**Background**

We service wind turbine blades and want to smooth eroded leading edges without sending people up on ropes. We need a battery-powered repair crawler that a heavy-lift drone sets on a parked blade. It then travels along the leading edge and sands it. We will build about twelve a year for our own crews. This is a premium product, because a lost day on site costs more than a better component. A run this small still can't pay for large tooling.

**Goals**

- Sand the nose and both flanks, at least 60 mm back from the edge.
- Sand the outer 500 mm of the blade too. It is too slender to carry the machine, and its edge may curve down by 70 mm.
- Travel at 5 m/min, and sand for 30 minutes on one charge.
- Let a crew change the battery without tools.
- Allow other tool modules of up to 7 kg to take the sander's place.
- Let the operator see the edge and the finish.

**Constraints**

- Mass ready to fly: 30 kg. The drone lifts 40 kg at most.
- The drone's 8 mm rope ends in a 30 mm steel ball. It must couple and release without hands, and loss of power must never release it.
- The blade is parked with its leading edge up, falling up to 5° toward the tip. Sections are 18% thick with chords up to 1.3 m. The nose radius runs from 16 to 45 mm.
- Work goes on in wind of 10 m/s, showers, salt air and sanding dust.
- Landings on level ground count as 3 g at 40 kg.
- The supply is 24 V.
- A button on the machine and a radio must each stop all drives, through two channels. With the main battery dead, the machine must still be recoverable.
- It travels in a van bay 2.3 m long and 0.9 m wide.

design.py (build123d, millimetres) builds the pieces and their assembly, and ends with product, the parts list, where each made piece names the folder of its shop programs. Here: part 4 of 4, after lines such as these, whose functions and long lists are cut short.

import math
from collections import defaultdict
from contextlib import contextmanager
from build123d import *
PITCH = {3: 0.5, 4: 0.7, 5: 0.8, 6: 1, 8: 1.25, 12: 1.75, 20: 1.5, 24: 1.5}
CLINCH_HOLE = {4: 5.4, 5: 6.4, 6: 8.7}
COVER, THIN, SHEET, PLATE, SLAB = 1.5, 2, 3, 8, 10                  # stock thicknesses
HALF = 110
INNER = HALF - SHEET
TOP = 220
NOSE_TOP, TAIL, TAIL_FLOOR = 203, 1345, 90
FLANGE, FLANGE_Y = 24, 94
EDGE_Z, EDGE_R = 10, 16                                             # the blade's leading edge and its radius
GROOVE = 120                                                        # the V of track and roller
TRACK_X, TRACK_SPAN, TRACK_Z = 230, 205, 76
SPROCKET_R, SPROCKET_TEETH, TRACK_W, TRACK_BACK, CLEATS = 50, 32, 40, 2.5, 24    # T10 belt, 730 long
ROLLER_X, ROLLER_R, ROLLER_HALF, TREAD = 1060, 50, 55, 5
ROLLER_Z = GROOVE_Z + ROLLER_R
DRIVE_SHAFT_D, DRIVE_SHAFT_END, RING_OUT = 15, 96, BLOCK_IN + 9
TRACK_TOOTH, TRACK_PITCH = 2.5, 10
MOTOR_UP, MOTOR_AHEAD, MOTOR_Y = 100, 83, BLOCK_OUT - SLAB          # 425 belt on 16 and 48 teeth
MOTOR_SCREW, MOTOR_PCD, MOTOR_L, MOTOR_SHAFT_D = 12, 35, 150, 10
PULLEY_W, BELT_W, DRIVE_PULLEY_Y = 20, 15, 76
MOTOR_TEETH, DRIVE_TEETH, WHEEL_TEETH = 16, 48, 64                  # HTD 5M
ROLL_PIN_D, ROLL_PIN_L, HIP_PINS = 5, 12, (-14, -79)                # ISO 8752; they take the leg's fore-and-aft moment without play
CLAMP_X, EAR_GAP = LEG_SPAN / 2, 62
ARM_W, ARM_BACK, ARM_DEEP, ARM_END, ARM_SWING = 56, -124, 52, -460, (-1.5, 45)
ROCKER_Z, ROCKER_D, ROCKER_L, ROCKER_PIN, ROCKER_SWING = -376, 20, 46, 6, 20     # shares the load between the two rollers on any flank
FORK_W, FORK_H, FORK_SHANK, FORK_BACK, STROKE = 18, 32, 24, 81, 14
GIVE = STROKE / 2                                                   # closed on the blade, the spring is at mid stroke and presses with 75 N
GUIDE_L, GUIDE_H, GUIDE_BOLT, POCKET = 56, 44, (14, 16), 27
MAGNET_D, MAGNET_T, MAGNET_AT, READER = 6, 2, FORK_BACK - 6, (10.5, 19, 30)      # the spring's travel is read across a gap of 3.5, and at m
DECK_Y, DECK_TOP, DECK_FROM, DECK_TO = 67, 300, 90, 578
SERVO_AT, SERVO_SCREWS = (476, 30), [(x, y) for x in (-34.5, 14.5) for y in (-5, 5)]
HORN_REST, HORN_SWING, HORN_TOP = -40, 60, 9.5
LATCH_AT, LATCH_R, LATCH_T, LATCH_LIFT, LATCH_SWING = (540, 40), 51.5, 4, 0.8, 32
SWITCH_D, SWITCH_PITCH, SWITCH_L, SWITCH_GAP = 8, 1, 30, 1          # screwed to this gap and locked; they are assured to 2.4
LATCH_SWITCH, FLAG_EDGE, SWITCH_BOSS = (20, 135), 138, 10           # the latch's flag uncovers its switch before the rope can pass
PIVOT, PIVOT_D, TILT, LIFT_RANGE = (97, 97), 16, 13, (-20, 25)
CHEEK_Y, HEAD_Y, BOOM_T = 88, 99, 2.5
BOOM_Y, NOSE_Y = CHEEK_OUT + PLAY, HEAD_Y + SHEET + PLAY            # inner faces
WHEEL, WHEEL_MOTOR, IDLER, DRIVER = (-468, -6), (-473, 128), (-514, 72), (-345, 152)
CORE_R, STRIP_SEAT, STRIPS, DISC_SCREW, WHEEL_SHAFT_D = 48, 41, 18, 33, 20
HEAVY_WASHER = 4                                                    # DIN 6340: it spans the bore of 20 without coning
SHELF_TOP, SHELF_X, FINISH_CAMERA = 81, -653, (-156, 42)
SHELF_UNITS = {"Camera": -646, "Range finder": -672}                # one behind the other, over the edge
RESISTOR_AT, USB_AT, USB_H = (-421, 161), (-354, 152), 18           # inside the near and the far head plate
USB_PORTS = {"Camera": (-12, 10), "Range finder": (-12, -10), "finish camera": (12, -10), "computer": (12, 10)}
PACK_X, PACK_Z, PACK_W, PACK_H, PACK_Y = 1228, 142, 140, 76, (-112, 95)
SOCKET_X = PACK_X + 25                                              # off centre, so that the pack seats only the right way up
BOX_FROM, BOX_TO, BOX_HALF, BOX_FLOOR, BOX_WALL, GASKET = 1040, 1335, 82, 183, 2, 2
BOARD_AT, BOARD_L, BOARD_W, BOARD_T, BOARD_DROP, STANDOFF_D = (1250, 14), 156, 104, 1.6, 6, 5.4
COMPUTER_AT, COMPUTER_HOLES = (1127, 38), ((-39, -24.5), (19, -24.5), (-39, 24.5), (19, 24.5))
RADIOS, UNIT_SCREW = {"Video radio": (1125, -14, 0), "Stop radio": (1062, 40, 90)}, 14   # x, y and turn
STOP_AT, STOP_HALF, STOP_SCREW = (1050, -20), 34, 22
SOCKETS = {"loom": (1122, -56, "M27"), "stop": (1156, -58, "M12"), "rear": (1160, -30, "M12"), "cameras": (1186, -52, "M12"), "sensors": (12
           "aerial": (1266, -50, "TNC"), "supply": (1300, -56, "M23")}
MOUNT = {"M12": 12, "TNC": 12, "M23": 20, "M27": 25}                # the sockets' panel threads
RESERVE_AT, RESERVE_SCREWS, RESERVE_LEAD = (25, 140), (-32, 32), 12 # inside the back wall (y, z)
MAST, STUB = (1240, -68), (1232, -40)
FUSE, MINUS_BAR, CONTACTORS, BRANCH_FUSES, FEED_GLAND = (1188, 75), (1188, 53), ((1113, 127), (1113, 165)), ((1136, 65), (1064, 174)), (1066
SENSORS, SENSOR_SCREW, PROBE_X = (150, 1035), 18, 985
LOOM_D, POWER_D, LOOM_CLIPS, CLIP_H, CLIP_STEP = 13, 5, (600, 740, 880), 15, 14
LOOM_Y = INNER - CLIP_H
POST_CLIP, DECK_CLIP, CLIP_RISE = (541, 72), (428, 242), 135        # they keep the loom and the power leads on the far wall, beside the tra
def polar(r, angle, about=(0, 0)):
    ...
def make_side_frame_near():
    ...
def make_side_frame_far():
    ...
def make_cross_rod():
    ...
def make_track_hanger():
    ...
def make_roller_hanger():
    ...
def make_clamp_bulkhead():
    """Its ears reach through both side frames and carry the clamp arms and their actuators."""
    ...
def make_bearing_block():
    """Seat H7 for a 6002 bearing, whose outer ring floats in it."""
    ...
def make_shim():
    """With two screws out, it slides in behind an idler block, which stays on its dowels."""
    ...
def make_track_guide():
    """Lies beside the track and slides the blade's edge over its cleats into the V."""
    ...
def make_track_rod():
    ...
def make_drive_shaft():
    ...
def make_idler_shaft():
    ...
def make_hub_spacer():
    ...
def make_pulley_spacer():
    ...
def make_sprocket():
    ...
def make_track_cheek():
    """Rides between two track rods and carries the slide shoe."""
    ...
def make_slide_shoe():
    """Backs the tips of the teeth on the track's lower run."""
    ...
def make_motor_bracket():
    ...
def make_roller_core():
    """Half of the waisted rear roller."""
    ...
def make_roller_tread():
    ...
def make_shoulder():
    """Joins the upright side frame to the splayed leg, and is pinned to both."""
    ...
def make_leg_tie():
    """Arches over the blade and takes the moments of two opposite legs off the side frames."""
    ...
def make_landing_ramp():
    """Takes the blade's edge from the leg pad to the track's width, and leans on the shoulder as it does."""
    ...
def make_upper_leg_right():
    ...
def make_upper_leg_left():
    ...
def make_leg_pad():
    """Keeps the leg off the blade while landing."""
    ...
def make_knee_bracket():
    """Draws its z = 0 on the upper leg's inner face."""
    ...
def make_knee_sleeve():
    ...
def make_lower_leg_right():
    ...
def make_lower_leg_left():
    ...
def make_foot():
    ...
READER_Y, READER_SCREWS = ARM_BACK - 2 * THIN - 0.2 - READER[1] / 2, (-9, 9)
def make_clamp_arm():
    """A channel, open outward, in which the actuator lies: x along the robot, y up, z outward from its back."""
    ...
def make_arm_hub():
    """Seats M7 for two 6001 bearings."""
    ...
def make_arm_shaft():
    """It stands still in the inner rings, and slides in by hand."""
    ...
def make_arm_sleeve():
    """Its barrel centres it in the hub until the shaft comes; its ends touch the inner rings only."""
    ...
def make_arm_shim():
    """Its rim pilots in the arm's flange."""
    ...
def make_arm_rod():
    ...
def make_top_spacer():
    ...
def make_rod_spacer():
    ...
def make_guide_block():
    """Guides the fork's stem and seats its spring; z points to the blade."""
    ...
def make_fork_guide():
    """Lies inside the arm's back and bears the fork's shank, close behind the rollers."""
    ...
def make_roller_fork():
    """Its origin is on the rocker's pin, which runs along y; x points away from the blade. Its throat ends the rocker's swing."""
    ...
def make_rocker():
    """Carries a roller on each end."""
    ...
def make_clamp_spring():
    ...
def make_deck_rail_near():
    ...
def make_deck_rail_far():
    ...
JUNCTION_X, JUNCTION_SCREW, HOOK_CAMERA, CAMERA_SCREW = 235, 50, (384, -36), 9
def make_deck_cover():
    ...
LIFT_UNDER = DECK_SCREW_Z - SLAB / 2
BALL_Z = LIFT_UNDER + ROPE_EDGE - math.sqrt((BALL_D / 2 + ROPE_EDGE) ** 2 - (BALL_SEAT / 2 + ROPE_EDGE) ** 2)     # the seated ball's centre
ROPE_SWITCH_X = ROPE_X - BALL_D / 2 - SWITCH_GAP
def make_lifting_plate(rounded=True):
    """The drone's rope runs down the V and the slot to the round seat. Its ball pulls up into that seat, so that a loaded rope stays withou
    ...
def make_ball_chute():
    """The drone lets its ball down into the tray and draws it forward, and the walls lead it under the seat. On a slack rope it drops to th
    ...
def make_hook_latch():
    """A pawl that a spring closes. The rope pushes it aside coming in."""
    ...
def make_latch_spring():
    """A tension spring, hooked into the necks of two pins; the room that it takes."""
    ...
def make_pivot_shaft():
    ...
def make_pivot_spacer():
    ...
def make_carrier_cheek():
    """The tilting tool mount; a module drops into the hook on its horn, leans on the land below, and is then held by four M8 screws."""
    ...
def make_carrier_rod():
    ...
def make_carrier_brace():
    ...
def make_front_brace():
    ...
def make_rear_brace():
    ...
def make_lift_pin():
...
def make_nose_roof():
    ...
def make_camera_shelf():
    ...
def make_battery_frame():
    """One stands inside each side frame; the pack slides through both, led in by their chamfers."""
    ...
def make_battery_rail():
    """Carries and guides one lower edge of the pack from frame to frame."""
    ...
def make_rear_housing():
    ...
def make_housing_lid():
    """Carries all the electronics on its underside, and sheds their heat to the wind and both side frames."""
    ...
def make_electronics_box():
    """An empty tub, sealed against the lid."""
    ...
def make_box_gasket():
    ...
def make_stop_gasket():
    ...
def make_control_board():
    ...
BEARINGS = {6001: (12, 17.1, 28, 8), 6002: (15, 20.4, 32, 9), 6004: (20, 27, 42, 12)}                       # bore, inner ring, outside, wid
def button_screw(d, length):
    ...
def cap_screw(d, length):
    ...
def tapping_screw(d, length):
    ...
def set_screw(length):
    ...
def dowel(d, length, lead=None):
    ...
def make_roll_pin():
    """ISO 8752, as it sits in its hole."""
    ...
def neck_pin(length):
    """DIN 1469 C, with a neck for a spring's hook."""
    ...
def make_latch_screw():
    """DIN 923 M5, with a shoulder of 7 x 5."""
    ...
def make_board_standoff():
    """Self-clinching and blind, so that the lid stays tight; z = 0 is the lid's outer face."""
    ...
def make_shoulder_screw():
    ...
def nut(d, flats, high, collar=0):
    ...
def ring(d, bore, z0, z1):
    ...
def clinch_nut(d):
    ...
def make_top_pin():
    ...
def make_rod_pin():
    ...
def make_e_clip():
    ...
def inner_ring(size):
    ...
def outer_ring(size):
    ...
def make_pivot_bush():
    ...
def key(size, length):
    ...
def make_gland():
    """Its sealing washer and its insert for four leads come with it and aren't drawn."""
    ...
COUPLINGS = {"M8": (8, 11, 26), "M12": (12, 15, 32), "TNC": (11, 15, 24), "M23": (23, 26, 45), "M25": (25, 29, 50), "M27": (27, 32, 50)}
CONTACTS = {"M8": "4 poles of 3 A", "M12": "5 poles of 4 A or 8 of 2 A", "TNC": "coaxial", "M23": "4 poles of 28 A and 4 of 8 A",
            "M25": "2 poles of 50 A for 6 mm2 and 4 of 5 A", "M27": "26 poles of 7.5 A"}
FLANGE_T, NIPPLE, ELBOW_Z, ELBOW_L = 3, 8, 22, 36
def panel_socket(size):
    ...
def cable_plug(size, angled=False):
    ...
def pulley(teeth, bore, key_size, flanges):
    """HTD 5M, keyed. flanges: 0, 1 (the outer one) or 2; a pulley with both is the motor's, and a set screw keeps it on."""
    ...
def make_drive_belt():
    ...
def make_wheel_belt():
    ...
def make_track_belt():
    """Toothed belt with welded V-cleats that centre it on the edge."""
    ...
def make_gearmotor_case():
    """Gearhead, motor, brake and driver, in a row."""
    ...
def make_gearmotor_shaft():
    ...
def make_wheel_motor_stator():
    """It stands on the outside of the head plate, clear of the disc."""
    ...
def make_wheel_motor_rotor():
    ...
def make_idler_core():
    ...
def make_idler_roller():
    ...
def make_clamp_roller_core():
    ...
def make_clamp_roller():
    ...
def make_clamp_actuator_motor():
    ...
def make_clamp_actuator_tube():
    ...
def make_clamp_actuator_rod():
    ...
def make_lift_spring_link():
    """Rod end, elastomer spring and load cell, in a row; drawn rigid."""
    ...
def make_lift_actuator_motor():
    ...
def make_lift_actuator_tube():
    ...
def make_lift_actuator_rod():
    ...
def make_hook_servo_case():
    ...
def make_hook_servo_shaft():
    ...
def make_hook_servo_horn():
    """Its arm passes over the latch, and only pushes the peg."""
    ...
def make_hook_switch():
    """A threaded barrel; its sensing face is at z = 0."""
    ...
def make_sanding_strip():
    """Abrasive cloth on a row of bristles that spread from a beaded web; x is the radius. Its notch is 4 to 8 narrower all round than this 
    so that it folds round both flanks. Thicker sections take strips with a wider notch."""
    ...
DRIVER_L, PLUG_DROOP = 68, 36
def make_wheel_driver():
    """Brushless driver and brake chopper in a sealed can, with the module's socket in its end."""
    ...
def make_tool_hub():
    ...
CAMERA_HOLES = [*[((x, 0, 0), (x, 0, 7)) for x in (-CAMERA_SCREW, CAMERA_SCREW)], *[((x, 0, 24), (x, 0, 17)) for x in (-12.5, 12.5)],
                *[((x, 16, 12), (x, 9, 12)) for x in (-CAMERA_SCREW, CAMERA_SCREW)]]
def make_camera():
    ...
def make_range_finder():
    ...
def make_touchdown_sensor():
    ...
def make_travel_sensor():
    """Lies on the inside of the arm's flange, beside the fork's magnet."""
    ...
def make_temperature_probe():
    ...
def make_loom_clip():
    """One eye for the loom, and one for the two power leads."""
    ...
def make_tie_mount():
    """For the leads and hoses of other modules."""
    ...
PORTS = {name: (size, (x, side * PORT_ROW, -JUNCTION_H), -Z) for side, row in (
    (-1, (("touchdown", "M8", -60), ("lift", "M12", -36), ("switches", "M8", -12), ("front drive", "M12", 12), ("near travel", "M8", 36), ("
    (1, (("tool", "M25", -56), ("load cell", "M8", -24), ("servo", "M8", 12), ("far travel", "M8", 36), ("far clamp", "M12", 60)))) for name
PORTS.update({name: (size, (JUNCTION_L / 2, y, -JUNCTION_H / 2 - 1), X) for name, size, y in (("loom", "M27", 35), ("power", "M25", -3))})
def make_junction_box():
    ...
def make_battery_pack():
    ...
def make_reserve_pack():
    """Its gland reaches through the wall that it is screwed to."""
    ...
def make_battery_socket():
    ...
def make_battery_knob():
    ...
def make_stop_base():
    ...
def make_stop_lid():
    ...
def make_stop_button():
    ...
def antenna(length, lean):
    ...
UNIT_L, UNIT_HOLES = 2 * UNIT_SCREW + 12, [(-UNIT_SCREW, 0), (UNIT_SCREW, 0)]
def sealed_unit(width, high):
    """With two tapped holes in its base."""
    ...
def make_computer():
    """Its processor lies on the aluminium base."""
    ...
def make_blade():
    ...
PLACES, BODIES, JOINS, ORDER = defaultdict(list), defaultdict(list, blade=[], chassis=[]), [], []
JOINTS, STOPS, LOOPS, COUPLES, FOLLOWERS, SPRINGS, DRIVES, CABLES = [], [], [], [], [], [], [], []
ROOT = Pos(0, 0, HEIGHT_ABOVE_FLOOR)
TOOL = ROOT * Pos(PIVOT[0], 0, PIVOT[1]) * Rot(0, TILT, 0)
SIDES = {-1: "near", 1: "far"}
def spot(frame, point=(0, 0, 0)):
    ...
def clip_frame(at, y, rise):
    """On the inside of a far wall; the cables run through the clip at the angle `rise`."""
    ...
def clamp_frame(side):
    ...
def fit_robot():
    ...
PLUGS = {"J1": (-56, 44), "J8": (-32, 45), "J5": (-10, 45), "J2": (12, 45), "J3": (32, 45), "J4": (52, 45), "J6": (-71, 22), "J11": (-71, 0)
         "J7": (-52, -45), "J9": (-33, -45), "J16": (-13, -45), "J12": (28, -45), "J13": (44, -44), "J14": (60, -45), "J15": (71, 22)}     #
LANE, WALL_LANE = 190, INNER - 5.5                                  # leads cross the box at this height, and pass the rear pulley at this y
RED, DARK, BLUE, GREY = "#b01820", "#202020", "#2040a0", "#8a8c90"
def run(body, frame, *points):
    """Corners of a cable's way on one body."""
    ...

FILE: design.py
def cable(d, colour, *runs):
    """Runs straight from corner to corner, and round each at three diameters' radius or more. The first bend on another body is the one that flexes."""
    bodies, points = zip(*[p for some in runs for p in some])
    legs = [b - a for a, b in zip(points, points[1:])]
    room, ways = [leg.length * (0.95 if k in (0, len(legs) - 1) else 0.48) for k, leg in enumerate(legs)], [leg.normalized() for leg in legs]
    through = [(bodies[0], points[0], ways[0])]
    for k in range(1, len(legs)):
        back = min(room[k - 1], room[k], 12 * d)
        through += [(bodies[k - 1], points[k] - ways[k - 1] * back, ways[k - 1]), (bodies[k], points[k] + ways[k] * back, ways[k])]
    through.append((bodies[-1], points[-1], ways[-1]))
    CABLES.append({"d": d, "finish": f"{colour} plastic", "through": [[body, list(at), list(heading)] for body, at, heading in through]})


def fixed(*points):
    return run("chassis", ROOT, *points)


def on_tool(*points):
    return run("boom", TOOL, *points)


def hanging(x, y, z):
    """Down from a terminal under the lid, to the lane."""
    return [(x, y, z), (x, y, LANE)]


def plug(name):
    return hanging(BOARD_AT[0] + PLUGS[name][0], BOARD_AT[1] - PLUGS[name][1], TOP - BOARD_DROP - BOARD_T)


def socket_pins(name, angle=None):
    return hanging(*(SOCKETS[name][:2] if angle is None else polar(0.3 * MOUNT[SOCKETS[name][2]], angle, SOCKETS[name])), TOP + THIN - 9)


def lid_plug(name, z, dx=0, dy=0):
    """Up out of a plug on the lid, to the height z."""
    x, y, size = SOCKETS[name]
    return [(x + dx, y + dy, TOP + THIN + FLANGE_T + COUPLINGS[size][2]), (x + dx, y + dy, z)]


def port(name, z, dy=0):
    """Down out of a plug under the junction box, to the height z."""
    size, (x, y, low), _ = PORTS[name]
    return [(JUNCTION_X + x, y + dy, DECK_TOP - COVER + low - COUPLINGS[size][2]), (JUNCTION_X + x, y + dy, z)]


def rear_port(name, x, dz=0):
    """From x, into a plug behind the junction box."""
    size, (px, y, z), _ = PORTS[name]
    return [(at, y, DECK_TOP - COVER + z + dz) for at in (x, JUNCTION_X + px + COUPLINGS[size][2])]


def clipped(at, y, rise, reach, aside=0):
    """The corners before and after a clip on a far wall."""
    return [point for along in reach for point in run("chassis", clip_frame(at, y, rise), (-along, aside, CLIP_H))]


def wire_box():
    computer = lambda dx, dy: hanging(COMPUTER_AT[0] + dx, COMPUTER_AT[1] + dy, TOP - 10)
    radio = lambda name, dx, dy: hanging(RADIOS[f"{name} radio"][0] + dx, RADIOS[f"{name} radio"][1] + dy, TOP - 16)
    leads = [(4, RED, socket_pins("supply", 150), plug("J1")), (3, RED, socket_pins("supply", 30), plug("J13")), (3, BLUE, socket_pins("supply", 270), plug("J8")),
             *[(3, BLUE, plug(name), socket_pins("loom", 45 * k)) for k, name in enumerate(("J2", "J3", "J4", "J5", "J6", "J9", "J15"))],
             (3, DARK, computer(-30, -15), socket_pins("cameras", 90)), (3, DARK, computer(-20, -15), socket_pins("cameras", 270)), (4, RED, plug("J16"), socket_pins("reserve")),
             (3, BLUE, plug("J9"), socket_pins("sensors")), (4, BLUE, plug("J14"), socket_pins("rear")),
             (3, BLUE, plug("J7"), socket_pins("stop")), (3, DARK, plug("J10"), computer(10, 20)), (3, DARK, computer(-10, 0), radio("Video", -12, 8)),
             (3, DARK, plug("J11"), radio("Video", 12, 8)), (3, DARK, plug("J11"), radio("Stop", 6, -12)),
             (2, DARK, radio("Video", 12, -8), hanging(*MAST, TOP - 6)), (2, DARK, radio("Stop", 6, 12), socket_pins("aerial"))]
    for d, colour, start, end in leads:
        cable(d, colour, fixed(*start, *end[::-1]))


def wire_supply():
    (first, second), (logic, switched), half, y, (gx, gz) = CONTACTORS, BRANCH_FUSES, UNIT_L / 2, INNER - 9, FEED_GLAND
    for dx, colour, (x, z), lane in ((-4, RED, FUSE, y), (4, DARK, MINUS_BAR, WALL_LANE)):
        cable(POWER_D, colour, fixed((SOCKET_X + dx, HALF + 6, PACK_Z - 10), (SOCKET_X + dx, HALF + 6, z), (x + 28, lane, z), (x + half, lane, z)))
    cable(POWER_D, RED, fixed((FUSE[0] - half, y, FUSE[1] + 6), (first[0] + 8, y, FUSE[1] + 6), (first[0] + 8, y, first[1] - 15)))
    cable(POWER_D, RED, fixed((first[0], y, first[1] + 15), (second[0], y, second[1] - 15)))
    cable(POWER_D, RED, fixed((FUSE[0] - half, y, logic[1] + 3), (logic[0] + half, y, logic[1] + 3)))
    cable(POWER_D, RED, fixed((second[0] - half, y, switched[1]), (switched[0] + half, y, switched[1])))
    starts = ([(second[0] - half, WALL_LANE, 157), (1020, WALL_LANE, 157), (965, WALL_LANE, 112)],
              [(MINUS_BAR[0] - half, WALL_LANE, 49), (1104, WALL_LANE, 47), (1092, WALL_LANE, 108), (1020, WALL_LANE, 112), (975, WALL_LANE, 98)])
    for end, colour, start in zip((1, -1), (RED, DARK), starts):
        s, eye = end * (POWER_D / 2 + 0.05), LOOM_Y - CLIP_STEP
        cable(POWER_D, colour, fixed(*start, (955 - s, 72, 60), *[(x, eye, SHEET + CLIP_H + s) for x in (945 - s, POST_CLIP[0] - CLIP_STEP + s)]), clipped(POST_CLIP, INNER, 90, (-16, 50), s - CLIP_STEP),
              clipped(DECK_CLIP, DECK_Y, CLIP_RISE, (-26, 26), s - CLIP_STEP), fixed(*rear_port("power", 385 + s, s)))
    feeds = ((3, RED, -45, [(logic[0] - half, 96, logic[1]), (1104, 96, logic[1]), (1100, 70, 105)]),
             (3, RED, 135, [(switched[0], INNER - 16, switched[1]), (switched[0], 68, switched[1])]),
             (3.5, DARK, 225, [(MINUS_BAR[0] - 14, INNER - 10, MINUS_BAR[1]), (MINUS_BAR[0] - 14, 76, MINUS_BAR[1]), (1148, 66, 82), (1120, 64, 112)]),
             (3.5, DARK, 45, [(first[0], INNER - 25, first[1]), (first[0], 66, first[1])]))
    for d, colour, angle, start in feeds:                           # logic, switched, minus, and the coils' cable
        a, b = polar(2.7, angle)
        cable(d, colour, fixed(*start, (gx + a, 66, gz + b), (gx + a, 176 - b, gz + b), (1170 + 2 * a, 128 - b, 235 + b), (1215 + 2 * a, 40, 300 + 1.5 * b), *lid_plug("supply", 312 + 1.5 * b, a, -b)[::-1]))
    cable(3.5, DARK, fixed((first[0] + 10, INNER - 22, first[1] + 15), (second[0] + 10, INNER - 22, second[1] - 15)))


def wire_lid():
    (x, y, _), high, sill = SOCKETS["loom"], TOP + THIN + FLANGE_T + ELBOW_Z, SHEET + CLIP_H
    cable(LOOM_D, DARK, fixed((x, y + ELBOW_L, high), (x, 56, high), (925, 62, high), (938, LOOM_Y, sill), (LOOM_CLIPS[-1] - 55, LOOM_Y, sill)),
          clipped(POST_CLIP, INNER, 90, (sill - POST_CLIP[1], 56)), clipped(DECK_CLIP, DECK_Y, CLIP_RISE, (-60, 25)), fixed(*rear_port("loom", 380)))
    cable(4, DARK, fixed(*lid_plug("reserve", 278), (1270, RESERVE_AT[0], 270), (1372, RESERVE_AT[0], 240), (1372, *RESERVE_AT), (TAIL + 6, *RESERVE_AT)))
    cable(5, "#e8e4e0", fixed((STOP_AT[0], STOP_AT[1] - STOP_HALF - 12, TOP + 19), (STOP_AT[0], -96, TOP + 19), (1085, -80, 312), *lid_plug("stop", 305)[::-1]))
    motor = ROLLER_X - MOTOR_AHEAD
    cable(6, "#6a3a9a", fixed(*lid_plug("rear", 288), (1115, 34, 280), (motor + 8, 30, 256), (motor, -70, 245), (motor, -70, ROLLER_Z + MOTOR_UP + 21)))
    for dy, colour, end in ((1.7, "#d8b8c0", [(998, -72, 40), (992, -80, -14), (SENSORS[1] - 25, -FLANGE_Y + 5, -14)]), (-1.7, BLUE, [(PROBE_X, -FLANGE_Y, 40), (PROBE_X, -FLANGE_Y, 6)])):
        cable(3, colour, fixed(*lid_plug("sensors", 280, 0, dy), (1180, -78 + dy, 272), (1120, -78 + dy, 227), (938, -78 + dy, 227), (935, -86 + dy, 80), *end))
    cable(3, DARK, fixed(*lid_plug("aerial", 266), (1290, -30, 262), (1366, -34, 240), (1366, STUB[1], 217), (1338, STUB[1], 217), (1338, STUB[1], 96.5), (STUB[0] + 3, STUB[1], 96.5)))


def wire_deck():
    motor, (x, y) = TRACK_X + TRACK_SPAN - MOTOR_AHEAD, polar(*LATCH_SWITCH, LATCH_AT)
    cable(6, GREY, fixed(*port("front drive", 212), (300, -74, 212), (motor + 39.5, -78, 212), (motor + 39.5, -78, 125), (motor - 2, -78, 125), (motor - 2, -78, TRACK_Z + MOTOR_UP - 21)))
    cable(4, GREY, fixed(*port("touchdown", 190), (150, -70, 130), (100, -76, 24), (100, -FLANGE_Y + 5, -14), (SENSORS[0] - 25, -FLANGE_Y + 5, -14)))
    cable(4, DARK, fixed(*port("servo", 204), (285, 28, 204), (408, 18, 208), (424, 26, 252), (SERVO_AT[0] - 30, 26, 252)))
    for dy, end in ((1.6, [(400, -6, 214), (435, 0, BALL_Z), (ROPE_SWITCH_X - SWITCH_L, 0, BALL_Z)]),
                    (-1.6, [(410, -12, 214), (470, 24, 222), (x, y, 228), (x, y, LIFT_UNDER + SLAB + LATCH_LIFT - SWITCH_GAP - SWITCH_L)])):
        cable(3, DARK, fixed(*port("switches", 216, dy), (250, -28 + dy, 214), (345, -26 + dy, 214), *end))
    lift = PLACES["Lift actuator motor"][0]
    cable(5, DARK, fixed(*port("lift", 185), (225, -80, 185)), run("lift case", lift, (-66, 0, 105), (-18, 0, 105)))
    cable(4, DARK, fixed(*port("load cell", 190), (278, 32, 188)), run("lift case", lift, (0, 40, 35), (0, 13, 35)))


def wire_clamps():
    for side, line in zip(SIDES, PLACES["Clamp actuator motor"]):
        frame, arm, lane, bight = clamp_frame(side), f"{SIDES[side]} clamp", (-21, ARM_BACK - 7), [(20, ARM_END - 16), (49, ARM_END - 12), (46, ARM_END + 42)]
        cable(5, DARK, fixed(*port(f"{SIDES[side]} clamp", 212), (400, side * 42, 206), (445, side * 44, 160), (520, side * 44, 135), (CLAMP_X - side * 15, side * 40, 135), (CLAMP_X - side * 15, side * 95, 178)),
              run(f"{arm} case", line, (15, -13, -8), (15, -13, 26)))
        # It passes round the outside of the hub, and so only slackens as the arm opens
        ys = (READER_Y, -146, -183)
        cable(3, DARK, run(arm, frame, (20, READER_Y, ROCKER_Z - READER[2] / 2), *[(x, y, z) for (x, z), y in zip(bight, ys)], *[(-x, y, z) for (x, z), y in zip(bight, (lane[1], *ys[1:]))][::-1],
                           (*lane, 60), (lane[0], -176, 105)),
              run("chassis", frame, (lane[0], -176, 166), (lane[0], -95, 166), (lane[0], -52, 122)),
              fixed((515, side * 52, 122), (440, side * 52, 150), (420, side * 49, 205), (305, side * 50, 204), *port(f"{SIDES[side]} travel", 206)[::-1]))


def wire_tool():
    (x, z), y = DRIVER, DRIVER_L + ELBOW_Z - HEAD_Y
    across = lambda y, *points: [(u, y, w) for u, w in points]
    cable(14, DARK, fixed(*port("tool", 140)), on_tool((-18, 55, 34), (-105, 50, 62), *across(y, polar(125, -PLUG_DROOP, DRIVER), polar(ELBOW_L, -PLUG_DROOP, DRIVER))))
    for k, colour in enumerate(("#28348c", "#28348c", "#28348c", "#d8d8dc")):       # three phases and the Hall cable
        dx, angle = 12 - 6 * k, 2 + 11 * k
        ends = across(-HEAD_Y - SHEET - 4, *[polar(r, angle, WHEEL_MOTOR) for r in (62, 30)])
        cable(4, colour, on_tool((x + dx, -84, z + math.sqrt(32 ** 2 - dx ** 2)), (x + dx, -84, 210), (x + dx - 12, -114, 208), (x - 36, -112, 150 + 8 * k), *ends))
    u, w = RESISTOR_AT
    cable(4, DARK, on_tool(*across(9 - HEAD_Y, polar(37, 135, DRIVER), polar(72, 135, DRIVER)), *across(7 - HEAD_Y, (u, 203), (u, w + UNIT_L / 2))))


def usb_plug(name, y):
    """Out of a plug on the tool's hub, as far as y."""
    x, z = USB_AT[0] + USB_PORTS[name][0], USB_AT[1] + USB_PORTS[name][1]
    return [(x, HEAD_Y - USB_H - COUPLINGS["M8"][2], z), (x, y, z)]


def wire_cameras():
    (camera, finder), low, (x, z) = SHELF_UNITS.values(), SHELF_TOP - 13, FINISH_CAMERA
    cable(4, DARK, on_tool(*usb_plug("Camera", 36), (-398, 16, 188), (-505, 16, 182), (-625, 50, 150), (-695, 52, 110), (-700, 50, low - 2), (camera, 42, low), (camera, 16, low)))
    cable(4, DARK, on_tool(*usb_plug("Range finder", 22), (-394, 6, 184), (-505, 6, 182), (-590, 6, 155), (-704, 0, 110), (-708, 0, low + 3), (finder - 9, 0, low + 3)))
    cable(5, "#3c2c5c", on_tool(*usb_plug("finish camera", 28), (-312, 20, 88), (-268, -62, 45), (-225, 16 - BOOM_Y, 28), (x - 16, 16 - BOOM_Y, z - 2)))
    # Both USB leads lie on the cross members, behind the near lintel, and end in one plug. The hub's is tied to the front hanger's leg
    hub = on_tool(*usb_plug("computer", 30), (-300, 24, 166), (-276, -40, 125), (-240, -42, 84), (-130, -62, 66), (-30, -77, 40)) + fixed((190, -77, 135), (290, -77, 135), (364, -100, 135), (364, -101, 211.5))
    hook = fixed((*HOOK_CAMERA, DECK_TOP - COVER - 24), (*HOOK_CAMERA, 240), (440, -50, 211.5), (490, -86, 211.5))
    for k, (colour, start, y) in enumerate(((GREY, hub, -101), (DARK, hook, -86))):
        dx, top = 3.6 * k - 1.8, -100.8 - 3.6 * k
        cable(3.5, colour, start, fixed((825 - 50 * k, y, 211.5), (875 - 50 * k, -74, 211), (910 - 50 * k, -80, 226), (955 - 50 * k, top, 224), (1110, top, 224), (1160 + dx, -84, 292 - dx),
                                        *lid_plug("cameras", 292 - dx, dx)[::-1]))


# ---------------------------------------------------------------- the parts list
BLACK, FRAME_GREY, BRIGHT, STEEL, NYLON = "#161618 paint", "#343536 paint", "aluminium", "stainless steel", "#1c1c1e plastic"
BENT, MILLED, TURNED = "aluminium 5052-H32", "aluminium 6061-T6", "stainless steel 316"


def made(material, finish, *names):
    return {name: {"folder": name.lower().replace(" ", "_"), "material": material, "finish": finish} for name in names}


def bought(name, finish, material, grams, *threads):
    return {"bought": name, "finish": finish, "material": material, "grams": grams, **({"threads": [t for some in threads for t in some]} if threads else {})}


def tapped(d, points, z0, z1, male=False, pitch=None):
    return [{"male": male, "d": d, "pitch": pitch or PITCH[d], "from": [x, y, z0], "to": [x, y, z1]} for x, y in points]


def coupling(size, z0, male=False):
    return tapped(COUPLINGS[size][0], [(0, 0)], z0, z0 + NIPPLE + (not male), male, 1)


GEARMOTOR = "brushless gear motor 24 V 60 W, 50:1, with spring-applied brake, encoder and CAN driver"
WHEEL_DRIVE = "brushless outrunner motor 24 V 600 W with Hall sensors, IP54"
CLAMP_RAM = "linear actuator 24 V 25 W, 1 kN, stroke 50, self-locking lead screw, with potentiometer, end switches and rod wiper"
LIFT_RAM = "linear actuator 24 V 25 W, 500 N, 1 kN at rest, stroke 100, self-locking lead screw, with potentiometer, end switches and rod wiper"
SERVO = "waterproof servo 24 V 3 Nm with steel spur gears"
STOP = "emergency stop station, 40 mm mushroom, two NC contacts, IP65"
SKATE, TENSIONER = "polyurethane wheel 84 x 24 with two 608-2RS bearings", "belt idler 40 x 20 with ball bearings"
CENTRE, UNIT_THREADS = [(0, 0)], tapped(3, UNIT_HOLES, 0, 7)
PIECES = {
    **made(BENT, FRAME_GREY, "Side frame near", "Side frame far", "Lower leg right", "Lower leg left", "Wheel disc"),
    **made(BENT, "#232425 paint", "Upper leg right", "Upper leg left"),
    **made(MILLED, "#232425 paint", "Boom plate"),
    **made(BENT, BLACK, "Knee bracket", "Clamp arm", "Deck rail near", "Deck rail far", "Deck cover", "Nose roof", "Camera shelf", "Rear housing", "Housing lid"),
    **made(MILLED, BLACK, "Cross rod", "Roller hanger", "Clamp bulkhead", "Motor bracket", "Lifting plate", "Carrier cheek", "Boom rod", "Boom bridge", "Head bridge", "Bridge post",
           "Wheel housing", "Head plate near", "Head plate far", "Nose cheek", "Leg tie", "Front brace", "Rear brace", "Carrier brace"),
    **made(MILLED, "black anodised aluminium", "Roller fork"),
    **made(MILLED, BRIGHT, "Track hanger", "Bearing block", "Track rod", "Hub spacer", "Pulley spacer", "Shoulder", "Knee sleeve", "Arm hub", "Arm sleeve", "Arm shim", "Arm rod",
           "Top spacer", "Rod spacer", "Carrier rod", "Brush sleeve", "Wheel collar", "Pivot shaft", "Lift spacer", "Tail spacer", "Pivot spacer", "Wheel tie", "Rocker"),
    **made(TURNED, STEEL, "Drive shaft", "Idler shaft", "Arm shaft", "Wheel shaft", "Wheel journal", "Hook latch"),
    **made("stainless steel 420", STEEL, "Lift pin", "Tail pin"),
    **made("stainless steel 304", STEEL, "Clamp spring", "Latch spring", "Shim"),
    **made("PA12", NYLON, "Track cheek", "Slide shoe", "Roller core", "Foot", "Brush core", "Wheel guard", "Battery frame", "Battery rail", "Electronics box", "Ball chute"),
    **made("PA12", "#77787a plastic", "Sprocket"),
    **made("acetal (POM)", NYLON, "Guide block", "Fork guide", "Track guide", "Landing ramp"),
    **made("rubber NR", "black rubber", "Roller tread"),
    **made("foam", "black foam", "Leg pad", "Box gasket", "Stop gasket"),       # closed-cell EPDM sponge
    **made("FR4", "green plastic", "Control board"),
    "Gearmotor case": bought(GEARMOTOR, BLACK, "steel", 820, tapped(4, square((0, 0), MOTOR_PCD / 2), 0, -8)),
    "Gearmotor shaft": bought(GEARMOTOR, STEEL, "steel", 30),

    "Wheel motor stator": bought(WHEEL_DRIVE, BLACK, "aluminium", 220, tapped(4, square((0, 0), 22), 0, 7)),
    "Wheel motor rotor": bought(WHEEL_DRIVE, "#404246 paint", "steel", 160),
    "Wheel driver": bought("brushless motor driver 24 V 40 A with CAN and brake chopper, sealed, with M25 hybrid socket of 50 A", BLACK, "aluminium", 210,
                           tapped(4, [(0, -15), (0, 15)], 0, 8), coupling("M25", DRIVER_L, True)),
    "Brake resistor": bought("braking resistor 4.7 ohm 25 W, 500 J a pulse, in a sealed aluminium case", BRIGHT, "aluminium", 16, UNIT_THREADS),
    "Tool hub": bought("USB 2.0 hub 5 V with three M8 ports and an M8 uplink, IP67", NYLON, "PBT", 55, UNIT_THREADS, tapped(8, USB_PORTS.values(), USB_H, USB_H + NIPPLE, True, 1)),
    "Clamp actuator motor": bought(CLAMP_RAM, BRIGHT, "aluminium", 330, tapped(24, CENTRE, 140, 130)),
    "Clamp actuator tube": bought(CLAMP_RAM, BLACK, "aluminium", 130, tapped(24, CENTRE, 140, 131, True)),
    "Clamp actuator rod": bought(CLAMP_RAM, "chrome", "stainless steel", 90),
    "Lift actuator motor": bought(LIFT_RAM, BLACK, "steel", 260, tapped(12, CENTRE, 80, 96), tapped(24, CENTRE, 172, 162)),
    "Lift actuator tube": bought(LIFT_RAM, BRIGHT, "aluminium", 260, tapped(24, CENTRE, 172, 163, True)),
    "Lift actuator rod": bought(LIFT_RAM, "chrome", "stainless steel", 110),
    "Lift spring link": bought("in-line load cell 1 kN with built-in 4 to 20 mA amplifier, elastomer spring and rod end", STEEL, "stainless steel", 150, tapped(12, CENTRE, 80, 94, True)),
    "Hook servo case": bought(SERVO, NYLON, "aluminium", 70),
    "Hook servo shaft": bought(SERVO, STEEL, "steel", 3, tapped(3, CENTRE, 5, -2)),
    "Hook servo horn": bought("servo arm 30 long, for a 25-tooth spline", BRIGHT, "aluminium", 6),
    "Hook switch": bought("inductive proximity switch 12 V, M8x1, range 3 on all metals, IP67", STEEL, "stainless steel", 8, tapped(SWITCH_D, CENTRE, 0, -SWITCH_L, True, SWITCH_PITCH)),
    "Switch nut": {"bought": "ISO4035 M8x1", "finish": STEEL},
    "Roll pin": bought(f"spring pin ISO 8752 {ROLL_PIN_D}x{ROLL_PIN_L}", "blackened steel", "stainless steel", 1.1),
    "Latch screw": bought("shoulder screw DIN 923 M5x5", STEEL, "stainless steel", 4, tapped(5, CENTRE, 0, -7, True)),
    "Latch washer": bought("thrust washer 7.1x13x0.8", "#e8e4e0 plastic", "PTFE", 0.2),
    **{f"Neck pin 4x{n}": bought(f"grooved pin with neck DIN 1469 C 4x{n}", STEEL, "stainless steel", n / 10) for n in (12, 20)},
    "Clamp roller core": bought(SKATE, STEEL, "steel", 14),
    "Clamp roller": bought(SKATE, "#2c2c2e plastic", "polyurethane", 95),
    "Idler core": bought(TENSIONER, STEEL, "steel", 20),
    "Idler roller": bought(TENSIONER, BRIGHT, "aluminium", 55),
    "Motor pulley": bought("timing pulley HTD 16-5M-15 with two flanges, bore 10 with keyway", BRIGHT, "aluminium", 22, [{"male": False, "d": 4, "pitch": 0.7, "from": [0, 5, PULLEY_W / 2], "to": [0, 10, PULLEY_W / 2]}]),
    "Drive pulley": bought("timing pulley HTD 48-5M-15 without flanges, bore 15 with keyway", BRIGHT, "aluminium", 210),
    "Wheel pulley": bought("timing pulley HTD 64-5M-15 with one flange, bore 20 with keyway", BRIGHT, "aluminium", 390),
    "Drive belt": bought("timing belt HTD 425-5M-15", "black rubber", "rubber", 24),
    "Wheel belt": bought("timing belt HTD 480-5M-15", "black rubber", "rubber", 27),
    "Track belt": bought("polyurethane timing belt 40 T10/730 with 24 welded V-cleats and a pin joint", "black rubber", "TPU", 390),
    "Sanding strip": bought("brush-backed abrasive cloth strip, P120, with 6.6 bead", "#4a3530 plastic", "fabric", 22),      # its bristles and bead are nylon
    "Camera": bought("sealed USB camera 5 V 1 W", "#5a5c60 paint", "aluminium", 35, [{"male": False, "d": 3, "pitch": 0.5, "from": a, "to": b} for a, b in CAMERA_HOLES]),
    "Range finder": bought("laser range sensor 5 V 0.5 W with USB", NYLON, "PC", 12, tapped(3, [(-CAMERA_SCREW, 0), (CAMERA_SCREW, 0)], 0, 7)),
    "Touchdown sensor": bought("photoelectric proximity switch 12 V with a narrow beam, IP67", "#a08078 plastic", "PBT", 30),
    "Travel sensor": bought("Hall position sensor 5 V for 15 of travel, with CAN, IP67", NYLON, "PBT", 15, tapped(4, [(0, y) for y in READER_SCREWS], 0, 8)),
    "Temperature probe": bought("air temperature and dew point probe 5 V", NYLON, "PC", 12, tapped(4, CENTRE, 0, 6, True)),
    "Junction box": bought("distribution box 60 A with thirteen fused, sealed ports", NYLON, "PBT", 240, tapped(4, [(-JUNCTION_SCREW, 0), (JUNCTION_SCREW, 0)], 0, -8),
                           [{"male": True, "d": COUPLINGS[size][0], "pitch": 1, "from": list(at), "to": list(Vector(at) + out * NIPPLE)} for size, at, out in PORTS.values()]),
    **{f"Plug {size}": bought(f"keyed circular plug {size}, {CONTACTS[size]}, IP67", finish, "PA6", grams, coupling(size, 0))
       for size, finish, grams in (("M8", NYLON, 4), ("M12", "#4a3a6a plastic", 9), ("TNC", NYLON, 9), ("M23", NYLON, 30), ("M25", NYLON, 42), ("M27", NYLON, 45))},
    **{f"Angled plug {size}": bought(f"keyed circular plug {size}, angled, {CONTACTS[size]}, IP67", NYLON, "PA6", grams, coupling(size, 0)) for size, grams in (("M25", 48), ("M27", 52))},
    **{f"Socket {size}": bought(f"bulkhead socket {size} with O-ring, {CONTACTS[size]}, IP67", NYLON, "PA6", grams, coupling(size, FLANGE_T, True), tapped(MOUNT[size], CENTRE, 0, -9, True, 1))
       for size, grams in (("M12", 6), ("TNC", 8), ("M23", 18), ("M27", 27))},
    **{f"Socket nut M{d}": bought(f"panel nut M{d}x1", NYLON, "PA6", d / 8, tapped(d, CENTRE, 0, 4, pitch=1)) for d in (12, 20, 25)},
    "Battery pack": bought("lithium-ion battery pack 24 V 500 Wh with protection, thermistor and anti-spark plug", "#c0202a plastic", "PC-ABS", 3300),
    "Reserve pack": bought("sealed lithium-ion backup pack 24 V 12 Wh, 5 A, with charger, protection, thermistor and enable input", NYLON, "PC-ABS", 130, tapped(4, [(x, 0) for x in RESERVE_SCREWS], 0, 7)),
    "Battery socket": bought("blind-mate battery socket 60 A", NYLON, "PBT", 40, tapped(4, [(-22, 0), (22, 0)], 0, -8)),
    "Battery knob": bought("knurled locking screw M6x20 with nylon patch", NYLON, "steel", 12, tapped(6, CENTRE, 0, -20, True)),
    "Stop base": bought(STOP, NYLON, "PC", 70, tapped(4, [(-STOP_SCREW, 0), (STOP_SCREW, 0)], 0, 8)),
    "Stop lid": bought(STOP, "#f2e21c plastic", "PC", 60),
    "Stop button": bought(STOP, "#c8161d plastic", "PC", 25),
    "Video antenna": bought("bulkhead whip antenna 2.4 GHz with O-ring", "#b0504a plastic", "TPE", 14, tapped(6, CENTRE, 0, -8, True)),
    "Stop antenna": bought("bulkhead stub antenna 868 MHz", NYLON, "TPE", 10, tapped(6, CENTRE, 0, -8, True)),
    "Computer": bought("single-board computer 5 V 5 W on an aluminium heat-spreader base", "#2a6a3c plastic", "FR4", 70, tapped(3, COMPUTER_HOLES, 0, 7)),
    "Video radio": bought("command and video radio 12 V 4 W", BRIGHT, "aluminium", 45, UNIT_THREADS),
    "Stop radio": bought("safety stop receiver 12 V 1 W with two relay contacts", "#d0a020 plastic", "ABS", 35, UNIT_THREADS),
    "Contactor": bought("sealed power relay 60 A, coil 24 V 1.6 W", NYLON, "PBT", 50, UNIT_THREADS),
    "Minus bar": bought("bus bar 60 A with four terminals, in a sealed cover", NYLON, "brass", 25, UNIT_THREADS),
    "Main fuse": bought("MIDI fuse 40 A in sealed holder", "#b02020 plastic", "PA6", 25, UNIT_THREADS),
    "Branch fuse": bought("blade fuse in sealed holder, 10 A for the logic and 15 A for the switched lead", NYLON, "PA6", 10, UNIT_THREADS),
    "Board standoff": bought("blind self-clinching standoff M3x8", STEEL, "stainless steel", 1, tapped(3, CENTRE, THIN + BOARD_DROP, 2)),
    "Sealing screw": bought("button head screw M3x8 with O-ring under its head", "blackened steel", "stainless steel", 0.6, tapped(3, CENTRE, 0, -8, True)),
    "Loom clip": bought("double cable clip for 13 and 10 mm, tapped M4", NYLON, "PA6", 3, tapped(4, CENTRE, 0, 6.5)),
    "Tie mount": bought("cable tie mount, tapped M4", NYLON, "PA6", 1, tapped(4, CENTRE, 0, 7)),
    "Stop spacer": bought("spacer ring 4.5x8x2", STEEL, "stainless steel", 0.5),
    "Shoulder screw": bought("shoulder screw ISO 7379 10x70 M8", STEEL, "stainless steel", 58, tapped(8, CENTRE, -GUIDE_L - STROKE, -GUIDE_L - STROKE - 13, True)),
    "Top pin": bought("clevis pin 10 x 86, A4-70, with groove for an E-clip", STEEL, "stainless steel", 57),
    "Rod pin": bought("clevis pin 10 x 60, A4-70, with groove for an E-clip", STEEL, "stainless steel", 41),
    "Pivot bush": bought("flanged polymer bush 16x18x9", "#3a3a3c plastic", "PA6", 1),
    "Wide washer M6": bought("washer ISO 7093 M6", STEEL, "stainless steel", 3),
    "Wide washer M8": bought("washer ISO 7093 M8", STEEL, "stainless steel", 6),
    "Heavy washer M8": bought("washer DIN 6340 M8, 8.4x23x4", STEEL, "stainless steel", 11),
    "Insert M6": {"bought": "INSERT M6x10"},
    "Insert M4": {"bought": "INSERT M4x8"},
    "E-clip": {"bought": "DIN6799 8", "finish": STEEL},
    "Thin nut M6": {"bought": "ISO4035 M6", "finish": STEEL},
    "Set screw M4x5": {"bought": "ISO4026 M4x5", "finish": STEEL},
    "Set screw M4x10": {"bought": "ISO4026 M4x10", "finish": STEEL},
    "Washer M8": {"bought": "ISO7089 M8", "finish": "blackened steel"},
    "Black bolt M8x70": {"bought": "ISO4762 M8x70", "finish": "blackened steel"},
    **{f"Key {w}x{w}x{n}": bought(f"parallel key DIN 6885 A {w}x{w}x{n}", STEEL, "stainless steel", round(w * w * n * 0.0075, 1)) for w, n in ((3, 14), (5, 40), (5, 14), (6, 14))},
    **{f"Bearing {size} {part}": {"bought": f"BEARING {size}"} for size in BEARINGS for part in ("inner", "outer")},
    **{f"Clinch nut M{d}": {"bought": f"CLINCH M{d}", "finish": STEEL} for d in CLINCH_HOLE},
    **{f"Lock nut M{d}": {"bought": f"ISO10511 M{d}", "finish": "blackened steel"} for d in (4, 8)},
    "Gland M16": {"bought": "GLAND M16", "finish": NYLON},
    "Gland nut M16": {"bought": "ISO4035 M16x1.5"},
    "Magnet": {"bought": f"MAGNET {MAGNET_D}x{MAGNET_T}"},
    **{f"Dowel {size}": {"bought": f"ISO2338 {size}", "finish": "blackened steel"} for size in ("4x10", "4x16", "6x32")},
    "Blade": {**bought("tip of a wind turbine blade", "#b4b5ae paint", "glass-fibre laminate", 20000), "prop": True},
}
# Screws, nuts and bearings are stainless, and the bearings sealed; "blackened steel" is only the look of the dark ones
SCREWS = {"Button screw": ("ISO7380", STEEL), "Black screw": ("ISO7380", "blackened steel"), "Cap screw": ("ISO4762", STEEL), "Tapping screw": ("TAPPING", "blackened steel")}


def screw_entries():
    split = [(name, *name.rsplit(" ", 1)) for name in PLACES if " " in name]
    return {name: {"bought": f"{SCREWS[kind][0]} {size}", "finish": SCREWS[kind][1]} for name, kind, size in split if kind in SCREWS}


def rolled(distance):
    """Track and roller turn as they carry the robot that far along the edge."""
    contact = EDGE_Z - EDGE_R + EDGE_R * math.sin(math.radians(GROOVE / 2))
    return {"travel": distance, "front drive": round(360 * distance / (SPROCKET_TEETH * TRACK_PITCH)), "rear drive": round(math.degrees(distance / (ROLLER_Z - contact)))}


def clamps(angle, squeeze):
    return {f"{side} clamp{part}": value for side in SIDES.values() for part, value in (("", angle), (" spring", squeeze))}


def copies(name, piece):
    return [place * piece for place in PLACES[name]]


if __name__ == "__main__":
    fit_robot()
    assembly = Compound(children=[
        *copies("Side frame far", make_side_frame_far()),  # Side frame far
        *copies("Battery frame", make_battery_frame()),  # Battery frame
        *copies("Track hanger", make_track_hanger()),  # Track hanger
        *copies("Track guide", make_track_guide()),  # Track guide
        *copies("Drive shaft", make_drive_shaft()),  # Drive shaft
        *copies("Sprocket", make_sprocket()),  # Sprocket
        *copies("Hub spacer", make_hub_spacer()),  # Hub spacer
        *copies("Bearing block", make_bearing_block()),  # Bearing block
        *copies("Track rod", make_track_rod()),  # Track rod
        *copies("Slide shoe", make_slide_shoe()),  # Slide shoe
        *copies("Track cheek", make_track_cheek()),  # Track cheek
        *copies("Idler shaft", make_idler_shaft()),  # Idler shaft
        *copies("Shim", make_shim()),  # Shim
        *copies("Motor bracket", make_motor_bracket()),  # Motor bracket
        *copies("Pulley spacer", make_pulley_spacer()),  # Pulley spacer
        *copies("Roller hanger", make_roller_hanger()),  # Roller hanger
        *copies("Roller core", make_roller_core()),  # Roller core
        *copies("Roller tread", make_roller_tread()),  # Roller tread
        *copies("Carrier rod", make_carrier_rod()),  # Carrier rod
        *copies("Carrier cheek", make_carrier_cheek()),  # Carrier cheek
        *copies("Carrier brace", make_carrier_brace()),  # Carrier brace
        *copies("Pivot shaft", make_pivot_shaft()),  # Pivot shaft
        *copies("Pivot spacer", make_pivot_spacer()),  # Pivot spacer
        *copies("Clamp bulkhead", make_clamp_bulkhead()),  # Clamp bulkhead
        *copies("Cross rod", make_cross_rod()),  # Cross rod
        *copies("Side frame near", make_side_frame_near()),  # Side frame near
        *copies("Rear housing", make_rear_housing()),  # Rear housing
        *copies("Battery rail", make_battery_rail()),  # Battery rail
        *copies("Electronics box", make_electronics_box()),  # Electronics box
        *copies("Control board", make_control_board()),  # Control board
        *copies("Box gasket", make_box_gasket()),  # Box gasket
        *copies("Housing lid", make_housing_lid()),  # Housing lid
        *copies("Stop gasket", make_stop_gasket()),  # Stop gasket
        *copies("Tail pin", make_tail_pin()),  # Tail pin
        *copies("Tail spacer", make_tail_spacer()),  # Tail spacer
        *copies("Lift spacer", make_lift_spacer()),  # Lift spacer
        *copies("Lift pin", make_lift_pin()),  # Lift pin
        *copies("Deck rail far", make_deck_rail_far()),  # Deck rail far
        *copies("Deck cover", make_deck_cover()),  # Deck cover
        *copies("Lifting plate", make_lifting_plate()),  # Lifting plate
        *copies("Hook latch", make_hook_latch()),  # Hook latch
        *copies("Latch spring", make_latch_spring()),  # Latch spring
        *copies("Ball chute", make_ball_chute()),  # Ball chute
        *copies("Deck rail near", make_deck_rail_near()),  # Deck rail near
        *copies("Leg tie", make_leg_tie()),  # Leg tie
        *copies("Clamp arm", make_clamp_arm()),  # Clamp arm
        *copies("Arm hub", make_arm_hub()),  # Arm hub
        *copies("Arm sleeve", make_arm_sleeve()),  # Arm sleeve
        *copies("Arm rod", make_arm_rod()),  # Arm rod
        *copies("Guide block", make_guide_block()),  # Guide block
        *copies("Fork guide", make_fork_guide()),  # Fork guide
        *copies("Arm shim", make_arm_shim()),  # Arm shim
        *copies("Clamp spring", make_clamp_spring()),  # Clamp spring
        *copies("Roller fork", make_roller_fork()),  # Roller fork
        *copies("Rocker", make_rocker()),  # Rocker
        *copies("Arm shaft", make_arm_shaft()),  # Arm shaft
        *copies("Top spacer", make_top_spacer()),  # Top spacer
        *copies("Rod spacer", make_rod_spacer()),  # Rod spacer
        *copies("Upper leg right", make_upper_leg_right()),  # Upper leg right
        *copies("Shoulder", make_shoulder()),  # Shoulder
        *copies("Knee bracket", make_knee_bracket()),  # Knee bracket
        *copies("Leg pad", make_leg_pad()),  # Leg pad
        *copies("Lower leg right", make_lower_leg_right()),  # Lower leg right
        *copies("Foot", make_foot()),  # Foot
        *copies("Knee sleeve", make_knee_sleeve()),  # Knee sleeve
        *copies("Upper leg left", make_upper_leg_left()),  # Upper leg left
        *copies("Lower leg left", make_lower_leg_left()),  # Lower leg left
        *copies("Landing ramp", make_landing_ramp()),  # Landing ramp
        *copies("Wheel shaft", make_wheel_shaft()),  # Wheel shaft
        *copies("Wheel journal", make_wheel_journal()),  # Wheel journal
        *copies("Wheel tie", make_wheel_tie()),  # Wheel tie
        *copies("Brush core", make_brush_core()),  # Brush core
        *copies("Wheel disc", make_wheel_disc()),  # Wheel disc
        *copies("Brush sleeve", make_brush_sleeve()),  # Brush sleeve
        *copies("Head bridge", make_head_bridge()),  # Head bridge
        *copies("Wheel guard", make_wheel_guard()),  # Wheel guard
        *copies("Head plate far", make_head_plate_far()),  # Head plate far
        *copies("Wheel housing", make_wheel_housing()),  # Wheel housing
        *copies("Head plate near", make_head_plate_near()),  # Head plate near
        *copies("Wheel collar", make_wheel_collar()),  # Wheel collar
        *copies("Nose cheek", make_nose_cheek()),  # Nose cheek
        *copies("Nose roof", make_nose_roof()),  # Nose roof
        *copies("Camera shelf", make_camera_shelf()),  # Camera shelf
        *copies("Bridge post", make_bridge_post()),  # Bridge post
        *copies("Boom bridge", make_boom_bridge()),  # Boom bridge
        *copies("Boom plate", make_boom_plate()),  # Boom plate
        *copies("Boom rod", make_boom_rod()),  # Boom rod
        *copies("Front brace", make_front_brace()),  # Front brace
        *copies("Rear brace", make_rear_brace()),  # Rear brace
        *copies("Battery socket", make_battery_socket()),  # Battery socket
        *copies("Loom clip", make_loom_clip()),  # Loom clip
        *copies("Tie mount", make_tie_mount()),  # Tie mount
        *copies("Key 5x5x40", key(5, 40)),  # Key 5x5x40
        *copies("Wide washer M6", ring(18, 6.4, 0, 1.6)),  # Wide washer M6
        *copies("Track belt", make_track_belt()),  # Track belt
        *copies("Gearmotor case", make_gearmotor_case()),  # Gearmotor case
        *copies("Gearmotor shaft", make_gearmotor_shaft()),  # Gearmotor shaft
        *copies("Motor pulley", pulley(MOTOR_TEETH, MOTOR_SHAFT_D, 3, 2)),  # Motor pulley
        *copies("Key 5x5x14", key(5, 14)),  # Key 5x5x14
        *copies("Drive pulley", pulley(DRIVE_TEETH, DRIVE_SHAFT_D, 5, 0)),  # Drive pulley
        *copies("Drive belt", make_drive_belt()),  # Drive belt
        *copies("Pivot bush", make_pivot_bush()),  # Pivot bush
        *copies("Wide washer M8", ring(24, 8.4, 0, 2)),  # Wide washer M8
        *copies("Heavy washer M8", ring(23, 8.4, 0, HEAVY_WASHER)),  # Heavy washer M8
        *copies("Touchdown sensor", make_touchdown_sensor()),  # Touchdown sensor
        *copies("Temperature probe", make_temperature_probe()),  # Temperature probe
        *copies("Stop antenna", antenna(50, 0)),  # Stop antenna
        *copies("Minus bar", sealed_unit(12, 10)),  # Minus bar
        *copies("Computer", make_computer()),  # Computer
        *copies("Video radio", sealed_unit(32, 16)),  # Video radio
        *copies("Stop radio", sealed_unit(30, 16)),  # Stop radio
        *copies("Contactor", sealed_unit(30, 25)),  # Contactor
        *copies("Main fuse", sealed_unit(22, 18)),  # Main fuse
        *copies("Branch fuse", sealed_unit(16, 16)),  # Branch fuse
        *copies("Board standoff", make_board_standoff()),  # Board standoff
        *copies("Sealing screw", button_screw(3, 8)),  # Sealing screw
        *copies("Stop spacer", ring(8, 4.5, 0, GASKET)),  # Stop spacer
        *copies("Stop base", make_stop_base()),  # Stop base
        *copies("Stop lid", make_stop_lid()),  # Stop lid
        *copies("Stop button", make_stop_button()),  # Stop button
        *copies("Socket M12", panel_socket("M12")),  # Socket M12
        *copies("Socket TNC", panel_socket("TNC")),  # Socket TNC
        *copies("Socket M23", panel_socket("M23")),  # Socket M23
        *copies("Socket M27", panel_socket("M27")),  # Socket M27
        *copies("Plug M8", cable_plug("M8")),  # Plug M8
        *copies("Plug M12", cable_plug("M12")),  # Plug M12
        *copies("Plug TNC", cable_plug("TNC")),  # Plug TNC
        *copies("Plug M23", cable_plug("M23")),  # Plug M23
        *copies("Plug M25", cable_plug("M25")),  # Plug M25
        *copies("Plug M27", cable_plug("M27")),  # Plug M27
        *copies("Angled plug M25", cable_plug("M25", True)),  # Angled plug M25
        *copies("Angled plug M27", cable_plug("M27", True)),  # Angled plug M27
        *copies("Socket nut M12", nut(12, 15, 4)),  # Socket nut M12
        *copies("Socket nut M20", nut(20, 24, 4)),  # Socket nut M20
        *copies("Socket nut M25", nut(25, 30, 4)),  # Socket nut M25
        *copies("Video antenna", antenna(95, 32)),  # Video antenna
        *copies("Lift actuator motor", make_lift_actuator_motor()),  # Lift actuator motor
        *copies("Lift actuator tube", make_lift_actuator_tube()),  # Lift actuator tube
        *copies("Lift actuator rod", make_lift_actuator_rod()),  # Lift actuator rod
        *copies("Lift spring link", make_lift_spring_link()),  # Lift spring link
        *copies("Junction box", make_junction_box()),  # Junction box
        *copies("Camera", make_camera()),  # Camera
        *copies("Hook servo case", make_hook_servo_case()),  # Hook servo case
        *copies("Hook servo shaft", make_hook_servo_shaft()),  # Hook servo shaft
        *copies("Hook servo horn", make_hook_servo_horn()),  # Hook servo horn
        *copies("Hook switch", make_hook_switch()),  # Hook switch
        *copies("Switch nut", nut(SWITCH_D, 13, 4)),  # Switch nut
        *copies("Latch screw", make_latch_screw()),  # Latch screw
        *copies("Latch washer", ring(13, 7.1, 0, LATCH_LIFT)),  # Latch washer
        *copies("Neck pin 4x12", neck_pin(12)),  # Neck pin 4x12
        *copies("Neck pin 4x20", neck_pin(20)),  # Neck pin 4x20
        *copies("Travel sensor", make_travel_sensor()),  # Travel sensor
        *copies("Magnet", dowel(MAGNET_D, MAGNET_T, 0.1)),  # Magnet
        *copies("Clamp roller core", make_clamp_roller_core()),  # Clamp roller core
        *copies("Clamp roller", make_clamp_roller()),  # Clamp roller
        *copies("Shoulder screw", make_shoulder_screw()),  # Shoulder screw
        *copies("Clamp actuator motor", make_clamp_actuator_motor()),  # Clamp actuator motor
        *copies("Clamp actuator tube", make_clamp_actuator_tube()),  # Clamp actuator tube
        *copies("Clamp actuator rod", make_clamp_actuator_rod()),  # Clamp actuator rod
        *copies("Top pin", make_top_pin()),  # Top pin
        *copies("Rod pin", make_rod_pin()),  # Rod pin
        *copies("Key 3x3x14", key(3, 14)),  # Key 3x3x14
        *copies("Sanding strip", make_sanding_strip()),  # Sanding strip
        *copies("Wheel motor stator", make_wheel_motor_stator()),  # Wheel motor stator
        *copies("Wheel motor rotor", make_wheel_motor_rotor()),  # Wheel motor rotor
        *copies("Wheel driver", make_wheel_driver()),  # Wheel driver
        *copies("Brake resistor", sealed_unit(16, 12)),  # Brake resistor
        *copies("Tool hub", make_tool_hub()),  # Tool hub
        *copies("Idler core", make_idler_core()),  # Idler core
        *copies("Idler roller", make_idler_roller()),  # Idler roller
        *copies("Key 6x6x14", key(6, 14)),  # Key 6x6x14
        *copies("Wheel pulley", pulley(WHEEL_TEETH, WHEEL_SHAFT_D, 6, 1)),  # Wheel pulley
        *copies("Wheel belt", make_wheel_belt()),  # Wheel belt
        *copies("Range finder", make_range_finder()),  # Range finder
        *copies("Battery pack", make_battery_pack()),  # Battery pack
        *copies("Battery knob", make_battery_knob()),  # Battery knob
        *copies("Reserve pack", make_reserve_pack()),  # Reserve pack
        *copies("Blade", make_blade()),  # Blade
        *copies("Bearing 6001 inner", inner_ring(6001)),  # Bearing 6001 inner
        *copies("Bearing 6001 outer", outer_ring(6001)),  # Bearing 6001 outer
        *copies("Bearing 6002 inner", inner_ring(6002)),  # Bearing 6002 inner
        *copies("Bearing 6002 outer", outer_ring(6002)),  # Bearing 6002 outer
        *copies("Bearing 6004 inner", inner_ring(6004)),  # Bearing 6004 inner

        *copies("Bearing 6004 outer", outer_ring(6004)),  # Bearing 6004 outer
        *copies("Black bolt M8x70", cap_screw(8, 70)),  # Black bolt M8x70
        *copies("Black screw M4x10", button_screw(4, 10)),  # Black screw M4x10
        *copies("Black screw M4x8", button_screw(4, 8)),  # Black screw M4x8
        *copies("Black screw M5x12", button_screw(5, 12)),  # Black screw M5x12
        *copies("Black screw M6x12", button_screw(6, 12)),  # Black screw M6x12
        *copies("Black screw M6x16", button_screw(6, 16)),  # Black screw M6x16
        *copies("Black screw M6x25", button_screw(6, 25)),  # Black screw M6x25
        *copies("Black screw M8x20", button_screw(8, 20)),  # Black screw M8x20
        *copies("Button screw M3x10", button_screw(3, 10)),  # Button screw M3x10
        *copies("Button screw M3x6", button_screw(3, 6)),  # Button screw M3x6
        *copies("Button screw M3x8", button_screw(3, 8)),  # Button screw M3x8
        *copies("Button screw M4x10", button_screw(4, 10)),  # Button screw M4x10
        *copies("Button screw M4x16", button_screw(4, 16)),  # Button screw M4x16
        *copies("Button screw M4x8", button_screw(4, 8)),  # Button screw M4x8
        *copies("Button screw M5x10", button_screw(5, 10)),  # Button screw M5x10
        *copies("Button screw M5x12", button_screw(5, 12)),  # Button screw M5x12
        *copies("Button screw M5x20", button_screw(5, 20)),  # Button screw M5x20
        *copies("Button screw M6x12", button_screw(6, 12)),  # Button screw M6x12
        *copies("Button screw M6x16", button_screw(6, 16)),  # Button screw M6x16
        *copies("Button screw M6x20", button_screw(6, 20)),  # Button screw M6x20
        *copies("Button screw M6x40", button_screw(6, 40)),  # Button screw M6x40
        *copies("Button screw M8x12", button_screw(8, 12)),  # Button screw M8x12
        *copies("Button screw M8x20", button_screw(8, 20)),  # Button screw M8x20
        *copies("Button screw M8x40", button_screw(8, 40)),  # Button screw M8x40
        *copies("Cap screw M4x65", cap_screw(4, 65)),  # Cap screw M4x65
        *copies("Cap screw M5x50", cap_screw(5, 50)),  # Cap screw M5x50
        *copies("Cap screw M5x65", cap_screw(5, 65)),  # Cap screw M5x65
        *copies("Cap screw M8x70", cap_screw(8, 70)),  # Cap screw M8x70
        *copies("Clinch nut M4", clinch_nut(4)),  # Clinch nut M4
        *copies("Clinch nut M5", clinch_nut(5)),  # Clinch nut M5
        *copies("Clinch nut M6", clinch_nut(6)),  # Clinch nut M6
        *copies("Dowel 4x10", dowel(4, 10)),  # Dowel 4x10
        *copies("Dowel 4x16", dowel(4, 16)),  # Dowel 4x16
        *copies("Dowel 6x32", dowel(ROCKER_PIN, FORK_H)),  # Dowel 6x32
        *copies("E-clip", make_e_clip()),  # E-clip
        *copies("Gland M16", make_gland()),  # Gland M16
        *copies("Gland nut M16", nut(16, 24, 8)),  # Gland nut M16
        *copies("Insert M4", ring(5, 4, -8, 0)),  # Insert M4
        *copies("Insert M6", ring(7, 6, -10, 0)),  # Insert M6
        *copies("Lock nut M4", nut(4, 7, 3.2, 5)),  # Lock nut M4
        *copies("Lock nut M8", nut(8, 13, 6.8, 9.2)),  # Lock nut M8
        *copies("Roll pin", make_roll_pin()),  # Roll pin
        *copies("Set screw M4x10", set_screw(10)),  # Set screw M4x10
        *copies("Set screw M4x5", set_screw(5)),  # Set screw M4x5
        *copies("Tapping screw 4.2x9.5", tapping_screw(4.2, 9.5)),  # Tapping screw 4.2x9.5
        *copies("Tapping screw 4.2x13", tapping_screw(4.2, 13)),  # Tapping screw 4.2x13
        *copies("Tapping screw 4.2x19", tapping_screw(4.2, 19)),  # Tapping screw 4.2x19
        *copies("Thin nut M6", nut(6, 10, 3)),  # Thin nut M6
        *copies("Washer M8", ring(16, 8.4, 0, 1.6)),  # Washer M8
    ])
    product = {
        "name": "Sparrow wind turbine blade repair robot",
        "yearly": 12,
        "pieces": {**PIECES, **screw_entries()},
        "bodies": BODIES, "joins": JOINS, "joints": JOINTS, "stops": STOPS, "loops": LOOPS, "couples": COUPLES, "followers": FOLLOWERS, "springs": SPRINGS,
        "drives": DRIVES, "order": ORDER,
        "tools": [{"on": "Wheel shaft-1", "at": spot(TOOL, (WHEEL[0], 0, WHEEL[1])), "payload_kg": 0}],
        "cables": CABLES,
        "stands": False, "mounted": ["Blade-1"],
        "show": [{"move": clamps(30, -GIVE), "seconds": 0.8},
                 {"move": clamps(0, 0), "seconds": 0.8},
                 {"move": {"hook": HORN_SWING}, "seconds": 0.4},
                 {"move": {**rolled(560), "hook": 0}, "seconds": 1.4},
                 {"move": {"tool lift": -TILT, "wheel": 540}, "seconds": 0.8},
                 {"move": {**rolled(320), "wheel": 1980}, "seconds": 1.3, "steady": True},
                 {"move": {**rolled(200), "tool lift": -TILT - 1.5, "wheel": 2700}, "seconds": 0.7, "steady": True},
                 {"move": {"tool lift": 10, "wheel": 3240}, "seconds": 0.8}],
        "spec": {"grams": 30000, "volts": 24},
    }
